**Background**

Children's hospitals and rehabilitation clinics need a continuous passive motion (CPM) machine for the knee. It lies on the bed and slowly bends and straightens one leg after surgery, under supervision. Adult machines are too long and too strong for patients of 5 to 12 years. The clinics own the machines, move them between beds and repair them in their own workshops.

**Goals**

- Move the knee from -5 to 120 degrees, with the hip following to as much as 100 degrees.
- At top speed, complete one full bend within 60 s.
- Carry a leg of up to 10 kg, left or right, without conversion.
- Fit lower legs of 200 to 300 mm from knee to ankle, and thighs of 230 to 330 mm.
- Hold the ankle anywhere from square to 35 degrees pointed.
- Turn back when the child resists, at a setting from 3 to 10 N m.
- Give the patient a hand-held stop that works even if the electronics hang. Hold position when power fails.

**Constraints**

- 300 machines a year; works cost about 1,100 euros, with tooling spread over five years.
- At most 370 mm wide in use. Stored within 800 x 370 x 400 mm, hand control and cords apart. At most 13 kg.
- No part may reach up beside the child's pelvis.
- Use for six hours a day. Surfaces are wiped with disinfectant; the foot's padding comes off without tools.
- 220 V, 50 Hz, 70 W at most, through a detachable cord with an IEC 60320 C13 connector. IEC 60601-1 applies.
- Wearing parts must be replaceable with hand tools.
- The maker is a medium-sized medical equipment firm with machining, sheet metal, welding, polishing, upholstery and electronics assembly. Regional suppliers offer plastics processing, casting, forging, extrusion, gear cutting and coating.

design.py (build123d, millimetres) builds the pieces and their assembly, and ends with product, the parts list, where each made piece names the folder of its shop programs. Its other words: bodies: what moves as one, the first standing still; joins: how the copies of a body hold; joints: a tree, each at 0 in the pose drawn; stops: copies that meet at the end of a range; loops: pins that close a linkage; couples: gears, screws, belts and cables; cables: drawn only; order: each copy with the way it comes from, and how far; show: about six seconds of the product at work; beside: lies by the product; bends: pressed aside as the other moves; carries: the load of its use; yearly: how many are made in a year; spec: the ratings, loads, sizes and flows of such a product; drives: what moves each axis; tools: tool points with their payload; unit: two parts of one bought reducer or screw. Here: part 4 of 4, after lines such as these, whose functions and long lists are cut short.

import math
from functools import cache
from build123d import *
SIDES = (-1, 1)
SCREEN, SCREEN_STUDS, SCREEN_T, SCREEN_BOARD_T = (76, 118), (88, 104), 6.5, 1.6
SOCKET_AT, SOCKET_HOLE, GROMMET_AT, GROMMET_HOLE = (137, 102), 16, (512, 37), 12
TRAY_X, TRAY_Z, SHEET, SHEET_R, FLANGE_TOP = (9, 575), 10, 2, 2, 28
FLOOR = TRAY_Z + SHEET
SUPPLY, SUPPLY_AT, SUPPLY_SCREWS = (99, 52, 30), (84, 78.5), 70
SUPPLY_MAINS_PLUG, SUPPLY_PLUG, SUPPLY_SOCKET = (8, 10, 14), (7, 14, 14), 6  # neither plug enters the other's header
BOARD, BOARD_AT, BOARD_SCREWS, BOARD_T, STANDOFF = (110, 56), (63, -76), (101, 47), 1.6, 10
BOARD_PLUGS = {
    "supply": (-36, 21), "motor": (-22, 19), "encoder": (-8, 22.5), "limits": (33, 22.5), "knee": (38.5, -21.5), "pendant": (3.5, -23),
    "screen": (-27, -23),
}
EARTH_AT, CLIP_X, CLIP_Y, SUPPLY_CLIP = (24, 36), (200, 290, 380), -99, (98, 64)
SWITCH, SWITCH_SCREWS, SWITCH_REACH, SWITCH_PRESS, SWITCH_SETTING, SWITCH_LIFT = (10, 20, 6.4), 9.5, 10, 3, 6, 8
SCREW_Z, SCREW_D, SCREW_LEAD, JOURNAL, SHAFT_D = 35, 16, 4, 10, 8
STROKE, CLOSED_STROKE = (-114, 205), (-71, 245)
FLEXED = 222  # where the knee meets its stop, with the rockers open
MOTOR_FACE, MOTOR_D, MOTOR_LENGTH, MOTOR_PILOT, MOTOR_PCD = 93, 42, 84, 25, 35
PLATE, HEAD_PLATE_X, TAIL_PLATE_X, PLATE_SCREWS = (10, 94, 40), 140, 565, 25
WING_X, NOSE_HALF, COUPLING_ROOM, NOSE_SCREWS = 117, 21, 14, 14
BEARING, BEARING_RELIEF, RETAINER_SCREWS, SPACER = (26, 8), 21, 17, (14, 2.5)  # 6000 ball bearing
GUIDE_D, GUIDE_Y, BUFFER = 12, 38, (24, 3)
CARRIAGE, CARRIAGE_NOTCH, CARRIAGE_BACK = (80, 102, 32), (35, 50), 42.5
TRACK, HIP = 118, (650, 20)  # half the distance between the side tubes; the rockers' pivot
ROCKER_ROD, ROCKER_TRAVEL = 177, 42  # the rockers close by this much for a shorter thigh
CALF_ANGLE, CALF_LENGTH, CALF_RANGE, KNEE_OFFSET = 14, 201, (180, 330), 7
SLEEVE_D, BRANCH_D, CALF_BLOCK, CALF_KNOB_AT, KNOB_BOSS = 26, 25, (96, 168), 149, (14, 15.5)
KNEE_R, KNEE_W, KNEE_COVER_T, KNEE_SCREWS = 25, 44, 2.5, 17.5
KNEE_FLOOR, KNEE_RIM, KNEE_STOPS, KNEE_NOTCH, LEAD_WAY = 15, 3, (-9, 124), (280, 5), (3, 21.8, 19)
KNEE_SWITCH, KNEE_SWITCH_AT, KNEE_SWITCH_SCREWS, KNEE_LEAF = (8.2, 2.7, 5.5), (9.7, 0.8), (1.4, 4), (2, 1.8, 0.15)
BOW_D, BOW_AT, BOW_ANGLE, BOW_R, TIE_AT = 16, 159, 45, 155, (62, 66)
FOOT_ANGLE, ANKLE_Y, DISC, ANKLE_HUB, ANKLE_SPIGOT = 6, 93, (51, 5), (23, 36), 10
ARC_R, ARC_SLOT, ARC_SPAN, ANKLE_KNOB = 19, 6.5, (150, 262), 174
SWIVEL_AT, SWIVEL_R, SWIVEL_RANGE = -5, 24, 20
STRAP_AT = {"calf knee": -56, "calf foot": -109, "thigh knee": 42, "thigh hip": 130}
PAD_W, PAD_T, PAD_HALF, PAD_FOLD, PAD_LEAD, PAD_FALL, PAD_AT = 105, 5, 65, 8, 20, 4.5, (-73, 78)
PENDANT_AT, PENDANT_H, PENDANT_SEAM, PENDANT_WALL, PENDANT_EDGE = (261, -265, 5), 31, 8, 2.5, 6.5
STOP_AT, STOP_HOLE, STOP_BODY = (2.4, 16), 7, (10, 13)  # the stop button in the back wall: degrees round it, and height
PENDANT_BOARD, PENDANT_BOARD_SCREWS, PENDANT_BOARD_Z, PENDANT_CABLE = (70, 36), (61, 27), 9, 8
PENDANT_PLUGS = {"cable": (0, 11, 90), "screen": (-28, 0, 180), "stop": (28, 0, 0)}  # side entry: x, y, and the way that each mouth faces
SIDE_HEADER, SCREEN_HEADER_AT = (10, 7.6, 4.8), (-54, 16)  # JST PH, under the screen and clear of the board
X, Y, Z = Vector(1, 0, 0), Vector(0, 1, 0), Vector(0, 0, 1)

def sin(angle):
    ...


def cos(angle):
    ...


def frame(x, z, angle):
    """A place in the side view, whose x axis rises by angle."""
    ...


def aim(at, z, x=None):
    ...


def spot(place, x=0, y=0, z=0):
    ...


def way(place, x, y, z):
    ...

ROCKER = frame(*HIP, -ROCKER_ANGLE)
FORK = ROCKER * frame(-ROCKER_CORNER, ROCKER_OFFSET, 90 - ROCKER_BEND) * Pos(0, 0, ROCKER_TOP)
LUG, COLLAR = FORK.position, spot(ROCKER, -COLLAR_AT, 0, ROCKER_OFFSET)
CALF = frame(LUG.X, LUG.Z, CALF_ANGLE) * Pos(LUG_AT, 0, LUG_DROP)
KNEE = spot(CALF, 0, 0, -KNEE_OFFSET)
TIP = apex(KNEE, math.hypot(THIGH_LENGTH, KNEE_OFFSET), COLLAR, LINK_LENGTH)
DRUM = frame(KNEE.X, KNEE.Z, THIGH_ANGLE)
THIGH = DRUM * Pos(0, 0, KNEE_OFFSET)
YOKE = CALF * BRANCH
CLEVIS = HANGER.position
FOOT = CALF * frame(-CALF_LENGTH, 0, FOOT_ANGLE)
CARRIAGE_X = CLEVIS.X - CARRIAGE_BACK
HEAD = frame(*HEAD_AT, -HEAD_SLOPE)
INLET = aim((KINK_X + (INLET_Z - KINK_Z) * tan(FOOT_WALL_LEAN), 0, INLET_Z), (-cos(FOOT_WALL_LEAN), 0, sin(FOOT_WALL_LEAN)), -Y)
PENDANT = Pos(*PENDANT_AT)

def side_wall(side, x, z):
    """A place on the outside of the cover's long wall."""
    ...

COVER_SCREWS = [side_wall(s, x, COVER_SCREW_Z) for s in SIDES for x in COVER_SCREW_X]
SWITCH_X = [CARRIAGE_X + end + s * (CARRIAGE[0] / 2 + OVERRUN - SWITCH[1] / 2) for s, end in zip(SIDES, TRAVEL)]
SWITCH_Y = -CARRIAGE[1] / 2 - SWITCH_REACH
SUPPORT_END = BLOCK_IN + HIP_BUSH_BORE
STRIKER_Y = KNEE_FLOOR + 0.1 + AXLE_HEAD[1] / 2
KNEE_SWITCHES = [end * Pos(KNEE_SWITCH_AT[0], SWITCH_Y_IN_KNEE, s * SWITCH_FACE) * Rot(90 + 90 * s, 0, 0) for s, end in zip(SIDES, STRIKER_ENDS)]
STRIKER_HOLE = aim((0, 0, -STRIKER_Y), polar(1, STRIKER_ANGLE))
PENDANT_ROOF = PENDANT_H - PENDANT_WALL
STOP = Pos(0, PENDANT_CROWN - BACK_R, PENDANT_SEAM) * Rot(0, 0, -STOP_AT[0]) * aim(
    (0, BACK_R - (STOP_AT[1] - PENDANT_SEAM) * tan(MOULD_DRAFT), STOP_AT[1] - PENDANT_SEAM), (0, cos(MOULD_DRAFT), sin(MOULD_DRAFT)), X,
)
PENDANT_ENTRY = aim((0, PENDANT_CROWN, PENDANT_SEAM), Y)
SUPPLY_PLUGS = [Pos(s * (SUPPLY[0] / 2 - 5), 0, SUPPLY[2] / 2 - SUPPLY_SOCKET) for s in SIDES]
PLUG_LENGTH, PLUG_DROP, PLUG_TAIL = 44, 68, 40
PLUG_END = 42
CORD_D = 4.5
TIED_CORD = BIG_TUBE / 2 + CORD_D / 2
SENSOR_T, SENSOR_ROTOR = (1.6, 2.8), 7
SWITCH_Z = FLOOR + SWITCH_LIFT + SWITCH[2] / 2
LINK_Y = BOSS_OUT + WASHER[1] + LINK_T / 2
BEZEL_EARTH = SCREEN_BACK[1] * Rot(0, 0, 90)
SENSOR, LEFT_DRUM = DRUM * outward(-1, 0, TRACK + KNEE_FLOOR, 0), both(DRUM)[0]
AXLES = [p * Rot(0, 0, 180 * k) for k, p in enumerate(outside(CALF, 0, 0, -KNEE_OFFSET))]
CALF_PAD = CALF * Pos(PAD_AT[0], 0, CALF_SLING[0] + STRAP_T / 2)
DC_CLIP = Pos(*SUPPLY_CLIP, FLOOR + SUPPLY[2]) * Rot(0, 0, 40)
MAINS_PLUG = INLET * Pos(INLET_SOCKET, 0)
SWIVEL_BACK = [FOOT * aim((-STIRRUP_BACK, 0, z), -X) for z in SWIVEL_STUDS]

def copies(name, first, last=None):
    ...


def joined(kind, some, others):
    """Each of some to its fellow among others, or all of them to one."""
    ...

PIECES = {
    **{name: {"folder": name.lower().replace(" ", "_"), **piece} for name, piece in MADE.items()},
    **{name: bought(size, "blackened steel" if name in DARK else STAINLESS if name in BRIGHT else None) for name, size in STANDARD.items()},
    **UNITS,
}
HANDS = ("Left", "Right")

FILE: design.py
BODIES = {
    "base": ["Tray-1"],
    "screw": [
        "Lead screw-1", "Lock nut-1", "Bearing spacer-1", *copies("Bearing inner ring", 2), *copies("Coupling hub", 2), *copies("Cross pin", 2),
        "Spider-1", "Motor shaft-1",
    ],
    "carriage": [
        "Carriage-1", *copies("Ball bushing", 4), *copies("Bushing spacer", 2), *copies("Circlip", 4), "Lead nut-1", *copies("Nut screw", 2),
        "Post-1", *copies("Post screw", 2), "Eye bush-3",
    ],
    "calf": [
        "Drive yoke-1", "Clevis-1", "Clevis pin-1", *copies("Yoke screw", 2), *copies("Sleeve screw", 8), "Sensor rotor-1", "Calf knee strap-1",
        "Calf foot strap-1", "Calf pad-1", "Calf binding-1", "Pad strap-1", "Striker pin-1", *copies("Calf stop screw", 2),
        *copies("Hook tape", 2), *copies("Loop tape", 2), "Pad tab-1", "Pad hook tape-1", "Pad loop tape-1",
        *[c for name in ("Calf block", "Calf knob", "Calf tube", "Calf lug", "Eye bush", "Knee tongue", "Knee axle") for c in copies(name, 2)],
    ],
    "thigh": [
        *copies("Knee drum", 2), *copies("Cover insert", 8), *copies("Knee cover", 4), *copies("Knee screw", 4), *copies("Black knee screw", 4),
        "Knee sensor-1", *copies("Knee limit switch", 2), *copies("Knee switch leaf", 2), *copies("Sleeve screw", 9, 12),
        *[c for name in ("Knee bush", "Small knee bush", "Knee stop pin", "Switch plate", "Switch insert", "Setting screw") for c in copies(name, 2)],
        *copies("Knee switch screw", 4), *copies("Hook tape", 3, 4), *copies("Thigh loop tape", 2), "Pad tab-2", "Pad hook tape-2", "Pad loop tape-2",
        *copies("Thigh tube", 2), "Thigh bow-1", *copies("Thigh boss", 2), *copies("Tube plug", 2), *copies("Cable tie", 2),
        *copies("Pivot screw", 3, 4), *copies("Link washer", 3, 4),
        "Thigh knee strap-1", "Thigh hip strap-1", "Thigh pad-1", "Thigh binding-1", "Pad strap-2",
    ],
    "shin": [*copies("Calf rod", 2), *copies("Ankle disc", 2), *copies("Ankle screw", 2), *copies("Washer", 2)],
    "foot": ["Foot bracket-1", *copies("Ankle nut", 2), *copies("Ankle knob", 2)],
    "sole": [
        "Footplate-1", *copies("Sole stud", 2), *copies("Washer", 3, 4), "Swivel nut-1", "Swivel knob-1", "Sole pad-1", "Heel cup-1",
        *copies("Boot strap", 2), *copies("Boot tab", 2), *copies("Boot loop tape", 2), *copies("Hook tape", 5, 6),
    ],
}
for k, hand in enumerate(HANDS, 1):
    BODIES[f"{hand.lower()} hip"] = [f"{hand} hip block-1", *[f"{name}-{k}" for name in ("Hip bush", "Hip cap", "Rocker rod", "Block set screw")]]
    BODIES[f"{hand.lower()} rocker"] = [
        f"{hand} rocker tube-1",
        *[f"{name}-{k}" for name in ("Rocker fork", "Rocker boss", "Rocker pin", "Link clip", "Rocker knob", "Fork pin", "Link washer")],
    ]
    BODIES[f"{hand.lower()} link"] = [f"Curved link-{k}", f"Link bush-{k}", f"Link bush-{k + 2}"]
ROCKER_TUBES, HIP_BLOCKS = ([f"{hand} {name}-1" for hand in HANDS] for name in ("rocker tube", "hip block"))
CROSS_STRAPS = [f"{kind.capitalize()} strap-1" for kind in STRAP_AT]

JOINS = [
    # TIG welds, dressed and polished
    *joined("weld", copies("Support rod", 2), "Cross member-1"),
    *joined("weld", copies("Rocker fork", 2) + copies("Rocker boss", 2), ROCKER_TUBES * 2),
    *joined("weld", copies("Calf lug", 2), copies("Calf tube", 2)),
    *joined("weld", ["Clevis-1"], "Drive yoke-1"),
    *joined("weld", copies("Thigh tube", 2), "Thigh bow-1"),
    *joined("weld", copies("Thigh boss", 2), copies("Thigh tube", 2)),
    *joined("press", [*copies("Foot nut", 2), *copies("Cover nut", 8), *copies("Standoff", 4), "Earth stud-1"], "Tray-1"),
    *joined("press", copies("Bezel stud", 4), "Bezel-1"),
    *joined("press", copies("Bearing inner ring", 2), "Lead screw-1"),
    *joined("press", copies("Cross pin", 2) * 2, [*copies("Coupling hub", 2), "Motor shaft-1", "Lead screw-1"]),
    *joined("press", copies("Rocker pin", 2), ROCKER_TUBES),
    *joined("press", ["Striker pin-1", "Stop button-1"], ["Knee axle-1", "Stop switch-1"]),
    *joined("press", [c for name in ("Knee bush", "Small knee bush", "Knee stop pin") for c in copies(name, 2)], copies("Knee drum", 2) * 3),
    *joined("press", copies("Buffer", 4), copies("Guide rod", 2) * 2),
    *joined("press", copies("Hip bush", 2), HIP_BLOCKS),
    *joined("press", copies("Link bush", 4), copies("Curved link", 2) * 2),
    *joined("press", copies("Eye bush", 3), [*copies("Calf lug", 2), "Post-1"]),
    *joined("press", copies("Knee axle", 2), copies("Knee tongue", 2)),
    *joined("press", copies("Cover insert", 8), [f"Knee drum-{k}" for k in (1, 1, 2, 2) * 2]),  # set with heat
    *joined("press", copies("Switch insert", 2), "Knee drum-1"),  # set with heat
    *joined("press", copies("Tube plug", 2), copies("Thigh tube", 2)),
    *joined("press", copies("Ankle nut", 2), "Foot bracket-1"),
    *joined("press", copies("Sole stud", 2), "Footplate-1"),
    *joined(  # plugged in, the pendant's under a screwed collar
        "press", ["Mains plug-1", "Pendant plug-1", "Supply mains plug-1", "Supply plug-1"], ["Mains inlet-1", "Pendant socket-1", *["Power supply-1"] * 2],
    ),
    *joined("snap", ["Grommet-1", *copies("Link clip", 2)], ["Cover-1", *copies("Rocker boss", 2)]),
    *joined("snap", copies("Circlip", 4), "Carriage-1"),
    *joined("glue", copies("Deck rail", 2), "Cover-1"),  # with elastic polyurethane, which lets the ABS move
    # self-adhesive backs
    *joined("glue", copies("Slot lip", 2), "Cover-1"),
    *joined("glue", ["Bezel gasket-1"], "Bezel-1"),
    *joined("glue", copies("Cable clip", 4), [*["Tray-1"] * 3, "Power supply-1"]),
    *joined("glue", copies("Hip cap", 2), HIP_BLOCKS),
    *joined("glue", copies("Pendant foot", 4), "Pendant bottom-1"),
    *joined("glue", ["Sole pad-1", "Heel cup-1"], "Footplate-1"),  # on hook tape, so that the boot comes off for cleaning
    *joined("sew", copies("Boot strap", 2) + copies("Boot tab", 2), "Sole pad-1"),
    *joined("sew", copies("Boot loop tape", 2), copies("Boot strap", 2)),
    *joined("sew", copies("Loop tape", 2) + copies("Thigh loop tape", 2), CROSS_STRAPS),
    *joined("sew", copies("Hook tape", 6), CROSS_STRAPS + copies("Boot tab", 2)),
    *joined("sew", copies("Pad loop tape", 2) + copies("Pad hook tape", 2), copies("Pad strap", 2) + copies("Pad tab", 2)),
    # the cross straps are sewn to the middle 40 of a pad's bed only, so that it curls round the limb
    *joined("sew", ["Calf binding-1", "Pad strap-1", "Pad tab-1", "Calf knee strap-1", "Calf foot strap-1"], "Calf pad-1"),
    *joined("sew", ["Thigh binding-1", "Pad strap-2", "Pad tab-2", "Thigh knee strap-1", "Thigh hip strap-1"], "Thigh pad-1"),
    *joined(  # wrapped round, and closed by their tapes
        "tie", [strap for strap in CROSS_STRAPS for _ in SIDES],
        [c for name in ("Knee tongue", "Calf block", "Knee drum", "Thigh tube") for c in copies(name, 2)],
    ),
    *joined("tie", copies("Cable tie", 2), "Thigh tube-1"),
]


def joint(name, kind, on, moves, at, axis, travel=None, **more):
    return {
        "name": name, "type": kind, "on": on, "moves": moves, "at": list(at), "axis": list(axis), **({"range": list(travel)} if travel else {}),
        **more,
    }


CLAMPED = {"left rocker length": 0, "right rocker length": 0}  # set alike to the child's thigh, and locked before a run
CLOSED = dict.fromkeys(CLAMPED, -ROCKER_TRAVEL)
SLOT_HALF = 180 - ARC_SPAN[0]
EXTENDED = WING_X + BUFFER[1] + CARRIAGE[0] / 2 - CARRIAGE_X
JOINTS = [
    # The knee works from -5 to 120 degrees at any length of the rockers, and its own limit switches and stops go with it.
    # The range is that of the open rockers, from stop to stop. Closing them moves it toward the hip, as far as the tail switch and buffers;
    # the thigh then rises to 100 degrees instead of 78.
    joint("carriage", "slide", "base", "carriage", (CARRIAGE_X, -GUIDE_Y, SCREW_Z), X, (EXTENDED, FLEXED), after=CLAMPED),
    joint("screw", "hinge", "base", "screw", (HEAD_PLATE_X - BEARING[1] / 2, 0, SCREW_Z), X),
    joint("clevis", "hinge", "carriage", "calf", CLEVIS, Y),
    joint("knee", "hinge", "calf", "thigh", KNEE - Y * TRACK, Y),
    # Calf length and ankle are clamped by a knob on each side; holds_by names the left one
    joint(
        "calf length", "slide", "calf", "shin", spot(CALF, -CALF_KNOB_AT, -TRACK), way(CALF, -1, 0, 0), [v - CALF_LENGTH for v in CALF_RANGE],
        holds_by=["Calf knob-1", "Calf rod-1"],
    ),
    joint(
        "ankle", "hinge", "shin", "foot", spot(FOOT, 0, -ANKLE_Y), -Y, (180 - SLOT_HALF - ANKLE_KNOB, 180 + SLOT_HALF - ANKLE_KNOB),
        holds_by=["Ankle knob-1", "Ankle disc-1"],
    ),
    joint(
        "foot swivel", "hinge", "foot", "sole", SWIVEL_BACK[0].position, way(FOOT, 1, 0, 0), (-SWIVEL_RANGE, SWIVEL_RANGE),
        holds_by=["Washer-4", "Foot bracket-1"],
    ),
]
LOOPS = []
for k, (s, hand) in enumerate(zip(SIDES, ("left", "right")), 1):
    JOINTS += [
        joint(f"{hand} hip", "hinge", "base", f"{hand} hip", spot(ROCKER, 0, s * (SUPPORT_END - 4)), Y),
        joint(
            f"{hand} rocker length", "slide", f"{hand} hip", f"{hand} rocker", COLLAR + Y * s * TRACK, way(ROCKER, -1, 0, 0), (-ROCKER_TRAVEL, 0),
            holds_by=[f"Rocker knob-{k}", f"Rocker rod-{k}"],
        ),
        joint(f"{hand} link", "hinge", f"{hand} rocker", f"{hand} link", COLLAR + Y * s * (TRACK + LINK_Y), Y),
    ]
    LOOPS += [
        {"between": [f"{hand} rocker", "calf"], "at": list(LUG + Y * s * TRACK), "axis": list(Y)},
        {"between": [f"{hand} link", "thigh"], "at": list(TIP + Y * s * (TRACK + LINK_Y)), "axis": list(Y)},
    ]


def cable(d, finish, *stretches):
    """A cable through stretches of (body, points); it runs smoothly from each point's neighbour to the next. A point may bring its own direction."""
    points = [(body, p if isinstance(p, list) else [p]) for body, some in stretches for p in some]
    places = [Vector(p[0]) for _, p in points]
    steps = [(b - a).normalized() for a, b in zip(places, places[1:])]
    ways = [Vector(p[1]) if p[1:] else a + b for (_, p), a, b in zip(points, [steps[0], *steps], [*steps, steps[-1]])]
    return {"d": d, "finish": finish, "through": [
        [body, [round(v, 2) for v in at], [round(v, 3) for v in to.normalized()]]
        for (body, _), at, to in zip(points, places, ways)
    ]}


def board_plug(name, leaving=True, pin=0, row=0):
    """The keyed plug of that name on the main board, and the straight lead above it."""
    x, y = (a + b for a, b in zip(BOARD_AT, BOARD_PLUGS[name]))
    points = [[(x + pin, y + row, TRAY_Z + STANDOFF + BOARD_T + z), Z if leaving else -Z] for z in (0, 12)]
    return points if leaving else points[::-1]


def pendant_plug(name, pin=0, leaving=False):
    """The straight lead at that side-entry plug of the pendant's board."""
    x, y, heading = PENDANT_PLUGS[name]
    mouth = PENDANT * Pos(x, y, PENDANT_BOARD_Z + BOARD_T + SIDE_HEADER[2] / 2) * Rot(0, 0, heading) * aim((0, pin, 0), X)
    return straight(mouth, 3, 10) if leaving else straight(mouth, 10, 3)


def straight(place, *heights):
    return [[spot(place, 0, 0, z), way(place, 0, 0, math.copysign(1, heights[-1] - heights[0]))] for z in heights]


def clipped(y, order=1):
    return [[(x, CLIP_Y + y, FLOOR + 4.5), X * order] for x in CLIP_X[::order]]


def knee_lead(k, s, *bends):
    """From one of a limit switch's two tags round the inner pocket by bends (x, z), and through the drum to the sensor's plate."""
    tag = LEFT_DRUM * KNEE_SWITCHES[k] * Pos(s * KNEE_SWITCH[0] / 4, 0)
    way_in = LEFT_DRUM * frame(0, 0, LEAD_WAY[2]) * aim((LEAD_WAY[1] + s / 2, 0, 0.5 - k), Y, X)
    return cable(0.8, "white plastic", ("thigh", [
        *straight(tag, -KNEE_SWITCH[2], -KNEE_SWITCH[2] - 1), *[spot(LEFT_DRUM, x, STRIKER_Y + 0.5 + s / 2, z) for x, z in bends],
        *straight(way_in, KNEE_FLOOR - 1, 1 - KNEE_FLOOR), [spot(way_in, -4, 0, -STRIKER_Y - 0.5 - s / 2), way(way_in, -1, 0, 0)],
        [spot(way_in, -9, 0, -KNEE_FLOOR - SENSOR_T[0] - 0.4), way(way_in, -1, 0, 0)],
    ]))


def coil(spine, r, turns):
    """Points, four a turn, of a cord that is wound at radius r round a line through the spine's points."""
    line, points = Edge.make_spline([Vector(p) for p in spine]), []
    pitch = line.length / turns / (2 * math.pi)
    for k in range(4 * turns + 1):
        at, ahead = line @ (k / 4 / turns), line % (k / 4 / turns)
        u = (Y - ahead * ahead.Y).normalized()
        v, angle = ahead.cross(u), 90 * k
        points.append([at + (u * cos(angle) + v * sin(angle)) * r, (v * cos(angle) - u * sin(angle)) * r + ahead * pitch])
    return points


COIL = coil([(503, -135, 50), (513, -139, 76), (536, -139, 108), (553, -139, 143), (566, -138, 185), (572, -134, 211)], 7.5, 31)
QUARTER = len(COIL) // 4
CORD_TIES = [[spot(THIGH, t, -TRACK, -TIED_CORD), way(THIGH, -1, 0, 0)] for t in (TIE_AT[1] + 3, TIE_AT[0] + 2)]
NOTCH = DRUM * frame(0, 0, KNEE_NOTCH[0]) * aim((0, -TRACK - KNEE_FLOOR - CORD_D / 2, 0), X)
PLUG_TAIL_AT = MAINS_PLUG * aim((0, 0, PLUG_LENGTH - 6), (0, -sin(PLUG_DROP), cos(PLUG_DROP)))
SUPPLY_IN, SUPPLY_OUT = (Pos(*SUPPLY_AT, FLOOR + SUPPLY_PLUG[2]) * p for p in SUPPLY_PLUGS)
DC_PAIR = ("red plastic", "black plastic")
PENDANT_LEAD = [
    (123, -178, 62), (112, -215, 16), (110, -262, 2.5), (118, -323, 3), (139, -363, 14), (163, -383, 12.5), (193, -386, 19), (219, -348, 15),
    (204, -323, 10), (173, -330, 2.5), (161, -358, 8), (165.5, -379, 9), (191, -391, 2.5), (221, -391, 9), (237, -366, 8.5), (217, -337, 7.5),
    (180, -327, 9.5), (144, -351, 3), (160.5, -387, 9), (187, -398, 13), (223, -395, 3.5), (231, -365, 3), (208, -338, 3.5), (168, -336, 12),
    (154, -361, 7), (163, -383, 5.5), (191, -405, 5), (239, -406, 4), (294, -377, 2.5), (326, -318, 2.5), (344, -265, 2.5), (338, -205, 2.5),
    (322, -168, 2.5), (296, -138, 2.5), (250, -126, 2.5), (210, -140, 6), (222, -168, 11), (254, -184, 13),
]

# Rails: 220 V AC, 0.3 A, from the inlet (switch and fuses in both poles) to the supply, in one sheathed cable that the inlet's boot and the plug
#   grip; it is too short to reach the drive or the cover's rim. The earth pin goes to the tray's own stud and to the bezel. Head block, bearing
#   plate and rod sockets are screwed down on bare seats of the tray, which earths drive and leg frame.
#   24 V DC, 2.7 A, from the supply through a clip to the main board, fused there at 2.5 A.
#   5 V, 2 A, from the board's converter to the controller, the amplifier, the relays, both screens, the sensor and the encoder.
# Motor (1.1 A rated): H-bridge U3 with its current shunt, fed through the stop relay K1; two 0.75 mm2 leads from plug "motor". The screw locks
#   itself, so there is no brake. The motor's Hall encoder (plug "encoder") is counted against the knee sensor; if they differ, the run ends.
# Stop button, on the pendant: its contact carries K1's coil current through the fifth core of plug "pendant", so that the button or a pulled
#   cord cuts the motor without software. The controller holds K1 by pulses, so it drops if the program hangs; VM is read back at each start.
# Force: amplifier U4 shapes the bridge's current reference from the knee sensor, so the ceiling falls as the linkage's leverage grows: 0.72 A and
#   400 N at -5 degrees, 230 N at 20, 120 N at 60 and 50 N at 120. The drive gives the knee 21 N m at most, 33 with the best screw and the weight
#   of the rated leg behind it. The controller can only lower that ceiling, and does from the first stroke on: to the weight of frame and leg,
#   from the works' no-load run and the child's weight as entered, plus the 3 to 10 N m that are set. There, and at the set angles, it turns back.
#   An open wiper or 5 V core gives a reference of 0 V. An open ground core or a short to 5 V trips a comparator, which does the same and drops K1.
# Knee limit switches: their plates are set so that they open at -7 and 122 degrees, whatever the rockers' length, 2 degrees from both the working
#   range and the stop. Each holds a relay (K2, K3) in the motor's lead. They and the knee sensor share the coiled five-core cord from plug "knee".
# Limit switches on the tray: at the carriage's own ends, in series with K2 and K3; both on plug "limits". A diode bridges each
#   pair, so that the carriage can only back off. The controller reads the knee's two, and the motor's voltage behind all four.
# Screens: a serial port each, plugs "screen" and "pendant".
# No two plugs of the main board are of one series. The leads between cover and tray let it lift 60, and are plugged from the side through that gap.
CABLES = [
    cable(7, "black rubber", ("base", [*straight(PLUG_TAIL_AT, PLUG_TAIL, PLUG_TAIL + 10), (-104, -32, 10), (-122, -62, 3.5), (-140, -110, 3.5)])),
    cable(5.5, "black plastic", ("base", [
        *straight(INLET * Pos(-14, 6), -26, -28), (59, 24, 77), (61, 59, 87), (48, 77, 78), *straight(SUPPLY_IN, 12, 0),
    ])),
    cable(2, "green plastic", ("base", [
        *straight(INLET * Pos(-18, -6), -26, -29), (44, 31, 61), (38, 54, 60), (28, 80, 52), (17, 88, 34), (13, 72, 18),
        *straight(Pos(*EARTH_AT, FLOOR + 2) * Rot(0, 0, 110) * aim((0, 0, 0), X), 19, 14),
    ])),
    cable(2, "green plastic", ("base", [
        *straight(INLET * Pos(-4, -6), -26, -30), (54, 1, 83), (52, 10, 113), *straight(BEZEL_EARTH * aim((0, 0, 2), X), 22, 14),
    ])),
    *[
        cable(2.2, finish, ("base", [
            *straight(SUPPLY_OUT * Pos(0, 3 * s), 0, 8), (120, 79 + 2 * s, 54), *straight(DC_CLIP * aim((0, 1.5 * s, 4.5), -X), -6, 6),
            (81 - 2 * s, 36, 56), (76 - 2 * s, 0, 62), (62 - 2 * s, -34, 62 - 1.5 * s), (39, -52 - 2 * s, 56 - 1.5 * s), *board_plug("supply", False, 2 * s),
        ]))
        for s, finish in zip(SIDES, DC_PAIR)
    ],
    *[
        cable(2.2, finish, ("base", [
            *board_plug("motor", row=-2.5 * s), (35.5 + 1.5 * s, -48.5 - s / 2, 46 + s), (24 + 2 * s, -37, 39),
            *straight(aim((21 + 2 * s, 0, SCREW_Z), -Y), 26, MOTOR_D / 2 - 0.5),
        ]))
        for s, finish in zip(SIDES, DC_PAIR)
    ],
    cable(3, "grey plastic", ("base", [
        *board_plug("encoder"), (50, -47, 50), (32, -38, 59), (17, -30, 59), *straight(aim((13, 0, SCREW_Z), (0, -cos(40), sin(40))), 26, MOTOR_D / 2 - 0.5),
    ])),
    cable(3, "black plastic", ("base", [
        *board_plug("limits", True, 2.5), (104, -60, 46), (119, -81, 49), (127, -88, 34),
        *straight(aim((SWITCH_X[0], SWITCH_Y, SWITCH_Z), -Y), 14, SWITCH[0] / 2),
    ])),
    cable(3, "black plastic", ("base", [
        *board_plug("limits", True, -2.5), (99, -63, 53), (125, -84, 56), (160, -93, 32), *clipped(2.5), (430, -82, 14), (485, -65, 16),
        *straight(aim((SWITCH_X[1], SWITCH_Y - 2, SWITCH_Z), -X), 36, SWITCH[1] / 2),
    ])),

    cable(3.5, "grey plastic", ("base", [
        *board_plug("screen"), (33, -96, 54), (27, -86, 72), (36, -68, 90), (62, -66, 94), (84, -52, 95), (92, -42, 105),
        *straight(HEAD * Pos(0, -40), -20, -SCREEN_T - SCREEN_BOARD_T),
    ])),
    cable(3.5, "grey plastic", ("base", [
        *board_plug("pendant"), (62, -96, 56), (52, -92, 82), (62, -86, 108), (100, -74, 110), (126, -72, 104),
        *straight(side_wall(-1, *SOCKET_AT), -19, -11),
    ])),
    *[knee_lead(0, s, (9, 13), (15.5, 9.5)) for s in SIDES],
    *[knee_lead(1, s, (8, -10), (9, -4.5), (11, 1), (15.5, 5.5)) for s in SIDES],
    cable(
        CORD_D, "black rubber",
        ("base", [
            *board_plug("knee"), (118, -101, 52), (152, -102, 38), *clipped(-1.8), (445, -101, 19), (465, -81, 21), (445, -61, 24), (425, -80, 28),
            (445, -98, 32), (470, -86, 35), (494, -77, 36),
            *straight(side_wall(-1, *GROMMET_AT), -18, 4), (508, -130, 39), *COIL[:QUARTER],
        ]),
        ("left rocker", COIL[QUARTER : 2 * QUARTER]),
        ("left link", COIL[2 * QUARTER : 3 * QUARTER]),
        ("thigh", [
            *COIL[3 * QUARTER :], *CORD_TIES, spot(THIGH, 56, -TRACK - 6, -21), spot(THIGH, 42, -TRACK - 15, -32), spot(THIGH, 22, -TRACK - 18, -44),
            *straight(NOTCH, KNEE_R + 4, 12),
        ]),
    ),
    cable(5, "#8b8a88 plastic", ("base", [
        *straight(side_wall(-1, *SOCKET_AT), PLUG_END, PLUG_END + 3), *PENDANT_LEAD, *straight(PENDANT * PENDANT_ENTRY, 8, -8),
        *pendant_plug("cable"),
    ])),
    *[
        cable(1.2, "red plastic", ("base", [
            *straight(PENDANT * STOP * Pos(2 * s, 0), -PENDANT_WALL - STOP_BODY[1], -PENDANT_WALL - STOP_BODY[1] - 2),
            *[spot(PENDANT, *p) for p in ((28, 27 - s, 15), (48, 32 - s, 10), (64 - s, 22, 7), (68 - s, 4, 7), (54, -4 + s, 10))],
            *pendant_plug("stop", s),
        ]))
        for s in SIDES
    ],
    cable(2.5, "white plastic", ("base", [
        *pendant_plug("screen", leaving=True),
        *[spot(PENDANT, *p) for p in ((-48, -6, 11), (-46, -31, 5), (-57, -38, 6), (-69, -27, 8), (-63, -9, 14))],
        *straight(PENDANT * aim((*SCREEN_HEADER_AT, PENDANT_ROOF - SCREEN_T - SCREEN_BOARD_T - SIDE_HEADER[2] / 2), -Y), 9, SIDE_HEADER[1] / 2),
    ])),
]


def put(names, source=Z, travel=40, **more):
    return {"put": [names] if isinstance(names, str) else names, "from": list(source), "travel": travel, **more}


def wound(*names):
    return [{"put": [name], "in_place": "wound"} for name in names]


def group(name, first, *steps):
    return {"group": name, "steps": [{"put": [first]}, *steps]}


def from_sides(name, first=1, inner=False, travel=40):
    """A copy from the left and its fellow from the right; both from between the side tubes if inner."""
    return [put(f"{name}-{first + k}", Y * (-s if inner else s), travel) for k, s in enumerate(SIDES)]


def sleeve_screws(name, first):
    return from_sides(name, first, travel=15) + from_sides(name, first + 2, True, 15)


TO_FOOT, TO_HIP, TO_YOKE, SOLE_UP = way(CALF, -1, 0, 0), way(THIGH, 1, 0, 0), way(YOKE, -1, 0, 0), way(FOOT, 1, 0, 0)
HEAD_UP, INLET_OUT, WALL_OUT, TO_TOE, STOP_OUT = (way(p, 0, 0, 1) for p in (HEAD, INLET, side_wall(-1, *SOCKET_AT), FOOT, STOP))
# The lock nut and all screws of the drive, the sleeves, the stops, the switches and the pivots go in with thread locker; the lead screw is greased.
ORDER = [
    {"put": ["Tray-1"]},
    put(copies("Foot nut", 2)),
    *[put(copies("Cover nut", 4 * k + 1, 4 * k + 4), way(COVER_SCREWS[4 * k], 0, 0, -1), 15) for k in range(2)],
    put([*copies("Standoff", 4), "Earth stud-1"], -Z),
    put("Earth terminal-1"),
    put("Earth nut-1"),
    put(copies("Switch spacer", 4)),
    *[put([f"Limit switch-{k}", f"Switch lever-{k}"]) for k in (1, 2)],
    put(copies("Cable clip", 3)),
    put(copies("Switch screw", 4), -Z),
    put(copies("Switch nut", 4)),
    group(
        "motor", "Motor bracket-1",
        put(copies("Rubber mount", 4), -Z), put(copies("Mount screw", 4)), put(["Gearmotor-1", "Motor shaft-1"], -X, 70),
        put(copies("Motor screw", 4), X), put("Coupling hub-1", X), put("Cross pin-1", Y),
    ),
    put("@motor", Z, 60),
    put(copies("Mount screw", 5, 8), -Z),
    group(
        "head block", "Head block-1", put(["Bearing outer ring-1", "Bearing inner ring-1"], X), put("Retainer-1", X),
        put(copies("Retainer screw", 2), X),
    ),
    group(
        "carriage", "Carriage-1",
        put(copies("Circlip", 2), -X), put(copies("Ball bushing", 2), X, 90), put(copies("Bushing spacer", 2), X, 60),
        put(copies("Ball bushing", 3, 4), X), put(copies("Circlip", 3, 4), X), put("Lead nut-1", -X, 70), put(copies("Nut screw", 2), -X, 50),
        group("post", "Post-1", put("Eye bush-3", Y)), put("@post"), put(copies("Post screw", 2)),
    ),
    group(
        "drive", "Lead screw-1",
        put("@carriage", X, 350), put(["Bearing outer ring-2", "Bearing inner ring-2"], X), put("@head block", -X, 50),
        put("Bearing spacer-1", -X), put("Lock nut-1", -X), put("Coupling hub-2", -X), put("Cross pin-2"), put("Spider-1", -X),
        put(copies("Buffer", 2), Z, 60), put(copies("Guide rod", 2), X, 490), put(copies("Buffer", 3, 4), X), put("Bearing plate-1", X),
        put(copies("Guide set screw", 4)),
    ),
    {"put": ["@drive"], "path": [[10, 0, 0], [0, 0, 70]]},
    put(copies("Plate screw", 6), -Z),
    put(["Power supply-1", "Main board-1", *copies("Rod socket", 2)], Z, 60),
    put([*copies("Board screw", 4), "Supply mains plug-1", "Supply plug-1", "Cable clip-4"]),
    put(copies("Supply screw", 4) + copies("Socket screw", 4) + copies("Foot", 4), -Z),
    put(copies("Front foot screw", 2) + copies("Rear foot screw", 2), -Z),
    group("support frame", "Cross member-1", *from_sides("Support rod")),
    put("@support frame", X, 90),
    put(copies("Rod screw", 2) + copies("Hip foot", 2), -Z),
    group("bezel", "Bezel-1", put(copies("Bezel stud", 4), HEAD_UP), put("Bezel gasket-1", -HEAD_UP)),
    group(
        "cover", "Cover-1",
        put("@bezel", HEAD_UP), put(copies("Screen spacer", 4), -HEAD_UP, 20), put(copies("Screen pad", 4), -HEAD_UP, 20),
        put("Base screen-1", -HEAD_UP, 30), put("Bezel terminal-1", -HEAD_UP, 20), put(copies("Screen nut", 4), -HEAD_UP, 20),
        put(copies("Slot lip", 2), -Z, 90), put(copies("Deck rail", 2), -Z, 90),
        put("Mains inlet-1", INLET_OUT), put(copies("Inlet screw", 2), INLET_OUT), put(copies("Inlet nut", 2), -INLET_OUT, 20),
        put(["Pendant socket-1", "Grommet-1"], WALL_OUT), put("Socket nut-1", -WALL_OUT, 20),
    ),
    put("@cover", Z, 130),
    *[put(copies("Cover screw", 4 * k + 1, 4 * k + 4), way(COVER_SCREWS[4 * k], 0, 0, 1)) for k in range(2)],
]
SENSING = [
    group("striker", "Knee axle-1", put("Striker pin-1", way(AXLES[0] * STRIKER_HOLE, 0, 0, 1), 20)), put("@striker", Y, 50),
    put(["Knee sensor-1", "Sensor rotor-1"], -Y), put(copies("Switch insert", 2), Y),
    *[
        group(
            f"knee switch {k}", f"Switch plate-{k}",
            put([f"Knee limit switch-{k}", f"Knee switch leaf-{k}"], Y), put(copies("Knee switch screw", 2 * k - 1, 2 * k), Y),
        )
        for k in (1, 2)
    ],
    *[put(f"@knee switch {k}", Y) for k in (1, 2)], put(copies("Setting screw", 2), Y),
]
for k, (s, hand) in enumerate(zip(SIDES, HANDS), 1):
    ORDER += [
        group(
            f"hip {k}", f"{hand} hip block-1", put(f"Hip bush-{k}", Y * -s), put(f"Rocker rod-{k}", way(ROCKER, -1, 0, 0)),
            put(f"Block set screw-{k}", Y * -s),
        ),
        put(f"@hip {k}", Y * s), put(f"Pivot screw-{k}", Y * s), put(f"Hip cap-{k}", Y * s),
        group(f"rocker {k}", f"{hand} rocker tube-1", put(f"Rocker fork-{k}", way(FORK, 0, 0, 1)), put(f"Rocker boss-{k}", Y * s)),
        put(f"@rocker {k}", way(ROCKER, -1, 0, 0), 130), put(f"Rocker pin-{k}", Y * s),
        group(f"calf tube {k}", f"Calf tube-{k}", put(f"Calf lug-{k}", way(CALF, 0, 0, -1)), put(f"Eye bush-{k}", Y * s)),
        group(
            f"knee {k}", f"Knee drum-{k}",
            put(copies("Cover insert", 2 * k - 1, 2 * k), Y * s), put(copies("Cover insert", 2 * k + 3, 2 * k + 4), Y * -s),
            put(f"Knee bush-{k}", Y * -s), put(f"Small knee bush-{k}", Y * s), put(f"Knee tongue-{k}", -TO_HIP, 60),
            *(SENSING if k == 1 else [put(f"Knee axle-{k}", Y * -s, 50)]), put(f"Knee stop pin-{k}", Y * -s, 45),
            put(f"Knee cover-{k}", Y * s), put(f"Knee cover-{k + 2}", Y * -s),
            put(copies("Knee screw", 2 * k - 1, 2 * k), Y * s), put(copies("Black knee screw", 2 * k - 1, 2 * k), Y * -s),
        ),
        group(f"link {k}", f"Curved link-{k}", put([f"Link bush-{k}", f"Link bush-{k + 2}"], Y * -s)),
        group(f"ankle {k}", f"Ankle disc-{k}", put(f"Calf rod-{k}", -TO_FOOT)),
    ]
ORDER += [
    group(
        "calf frame", "Drive yoke-1",
        put("Clevis-1", -Z), *[put(f"Calf block-{k}", -TO_YOKE, 50) for k in (1, 2)], put(copies("Yoke screw", 2), way(YOKE, 0, 0, -1), 15),
        *[put(f"@calf tube {k}", -TO_FOOT, 60) for k in (1, 2)], *sleeve_screws("Sleeve screw", 1),
        *[put(f"@knee {k}", -TO_FOOT, 60) for k in (1, 2)], *sleeve_screws("Sleeve screw", 5),
    ),
    put("@calf frame", Z, 120),
    put("Clevis pin-1", -Y),
    *from_sides("Fork pin"),
    group("thigh frame", "Thigh bow-1", put(copies("Thigh tube", 2), way(THIGH, 0, 0, 1)), *from_sides("Thigh boss"), put(copies("Tube plug", 2), TO_HIP)),
    put("@thigh frame", TO_HIP, 50),
    *sleeve_screws("Sleeve screw", 9),
    *[put(f"@link {k}", Y * s) for k, s in enumerate(SIDES, 1)],
    *from_sides("Link washer"), *from_sides("Link washer", 3), *from_sides("Pivot screw", 3),
    put(copies("Link clip", 2), way(ROCKER, -1, 0, 0), 25),
    *from_sides("Rocker knob"),
    group("footplate", "Footplate-1", put(copies("Sole stud", 2), SOLE_UP)),
    group(
        "foot unit", "Foot bracket-1",
        *from_sides("Ankle nut", inner=True), *[put(f"@ankle {k}", Y * s) for k, s in enumerate(SIDES, 1)],
        *from_sides("Washer", inner=True), *from_sides("Ankle screw", inner=True), *from_sides("Ankle knob"),
        put("@footplate", SOLE_UP), put(copies("Washer", 3, 4), -SOLE_UP), put(["Swivel nut-1", "Swivel knob-1"], -SOLE_UP),
    ),
    put("@foot unit", TO_FOOT, 165),
    *from_sides("Calf stop screw", inner=True),
    *from_sides("Calf knob"),
    group(
        "boot", "Sole pad-1",
        *[group(f"boot strap {k}", f"Boot strap-{k}", put(f"Boot loop tape-{k}", SOLE_UP)) for k in (1, 2)],
        *[group(f"boot tab {k}", f"Boot tab-{k}", put(f"Hook tape-{k + 4}", TO_TOE)) for k in (1, 2)],
        *[put(f"@boot {name} {k}", TO_TOE, 150) for name in ("strap", "tab") for k in (1, 2)],
    ),
    put("@boot", SOLE_UP, 25),
    put("Heel cup-1", SOLE_UP, 60),
    *wound(*CROSS_STRAPS, *copies("Loop tape", 2), *copies("Thigh loop tape", 2), *copies("Hook tape", 4), *copies("Cable tie", 2)),
    *[
        step for k, (limb, place) in enumerate((("Calf", CALF), ("Thigh", THIGH)), 1) for step in (
            group(
                f"{limb.lower()} pad", f"{limb} pad-1",
                put([f"{limb} binding-1", f"Pad strap-{k}"], way(place, 0, 0, 1)), put(f"Pad loop tape-{k}", way(place, 1, 0, 0), 90),
                group(f"pad tab {k}", f"Pad tab-{k}", put(f"Pad hook tape-{k}", way(place, 0, 0, 1))), put(f"@pad tab {k}", way(place, 1, 0, 0), 110),
            ),
            put(f"@{limb.lower()} pad", way(place, 0, 0, 1)),
        )
    ],
    group(
        "pendant top", "Pendant top-1",
        put("Stop switch-1", -STOP_OUT, 15), put("Stop nut-1", STOP_OUT), put("Stop button-1", STOP_OUT), put("Pendant screen-1", -Z),
        put(copies("Pendant screen screw", 4), -Z),
    ),
    group(
        "pendant", "Pendant bottom-1",
        put(["Pendant board-1", "Pendant grommet-1"]), put(copies("Pendant board screw", 4)), put("@pendant top"),
        put(copies("Pendant screw", 4) + copies("Pendant foot", 4), -Z),
    ),
    put("@pendant"),
    *wound("Twist tie-1"),
    put("Pendant plug-1", WALL_OUT),
    put("Mains plug-1", INLET_OUT),
]

LEG_KG = 10
product = {
    "name": "Pediatric knee CPM machine",
    "yearly": 300,
    "pieces": PIECES,
    "bodies": BODIES,
    "joins": JOINS,
    "joints": JOINTS,
    "loops": LOOPS,
    "couples": [{"follows": "screw", "drive": "carriage", "ratio": -360 / SCREW_LEAD, "between": ["Lead screw-1", "Lead nut-1"], "unit": True}],
    # At extension the bridge holds the motor to 0.55 N m, even stalled; 100 rpm. The greased, self-locking screw has 46 % efficiency, which gives
    # 400 N; at best it has 52 % (450 N), and run dry 33 % (285 N). A 10 kg leg and the frame ask 190 N there, and less as the knee bends.
    "drives": [{"joint": "carriage", "by": ["Gearmotor-1", "Motor shaft-1"], "rated": 400, "peak": 450, "speed": 6.6}],
    "tools": [{"on": "Calf pad-1", "at": list(spot(CALF_PAD, 0, 0, PAD_T)), "payload_kg": LEG_KG}],
    "stops": [
        {"joint": "carriage", "at": EXTENDED, "between": ["Carriage-1", "Buffer-1"]},
        {"joint": "carriage", "at": FLEXED, "between": ["Knee tongue-1", "Knee drum-1"]},
        *[{"joint": "calf length", "at": end - CALF_LENGTH, "between": ["Calf rod-1", "Calf stop screw-1"]} for end in CALF_RANGE],
        *[
            {"joint": name, "at": at, "between": [f"Rocker rod-{k}", f"Rocker pin-{k}"]}
            for k, name in enumerate(CLAMPED, 1) for at in (-ROCKER_TRAVEL, 0)
        ],
        {"joint": "ankle", "at": 180 - SLOT_HALF - ANKLE_KNOB, "between": ["Ankle knob-1", "Ankle disc-1"]},
        {"joint": "ankle", "at": 180 + SLOT_HALF - ANKLE_KNOB, "between": ["Ankle knob-2", "Ankle disc-2"]},
        *[{"joint": "foot swivel", "at": s * SWIVEL_RANGE, "between": ["Sole stud-2", "Foot bracket-1"]} for s in SIDES],
    ],
    "bends": [*[[lever, "Carriage-1"] for lever in copies("Switch lever", 2)], *[[leaf, "Striker pin-1"] for leaf in copies("Knee switch leaf", 2)]],
    "cables": CABLES,
    "order": ORDER,
    "beside": ["Pendant bottom-1"],
    "carries": [{"on": ["Calf pad-1"], "newtons": 50}, {"on": ["Thigh pad-1"], "newtons": 35}, {"on": ["Heel cup-1"], "newtons": 15}],
    "show": [
        {"move": {"carriage": STROKE[1], **CLAMPED}, "seconds": 1.3},
        {"move": {"carriage": STROKE[0], **CLAMPED}, "seconds": 1.8},
        {"move": {"carriage": 0, **CLAMPED, "calf length": CALF_RANGE[1] - CALF_LENGTH}, "seconds": 0.7},
        {"move": {"carriage": STROKE[1], **CLAMPED, "ankle": 25, "foot swivel": 15}, "seconds": 1},
        {"move": {"carriage": STROKE[1], **CLOSED, "calf length": CALF_RANGE[0] - CALF_LENGTH}, "seconds": 0.8},
        {"move": {"carriage": 0, **CLOSED}, "seconds": 0.9},
        {"move": {"carriage": 0, **CLAMPED, "calf length": 0, "ankle": 0, "foot swivel": 0}, "seconds": 0.5},
    ],
    "spec": {
        "grams": 10000,
        "volts": 220,
        "watts": 70,
        "work": [{"drive": "carriage", "by": "motor", "out": "carriage", "travel": STROKE[1] - STROKE[0], "newtons": 245, "rated": 400}],
    },
}
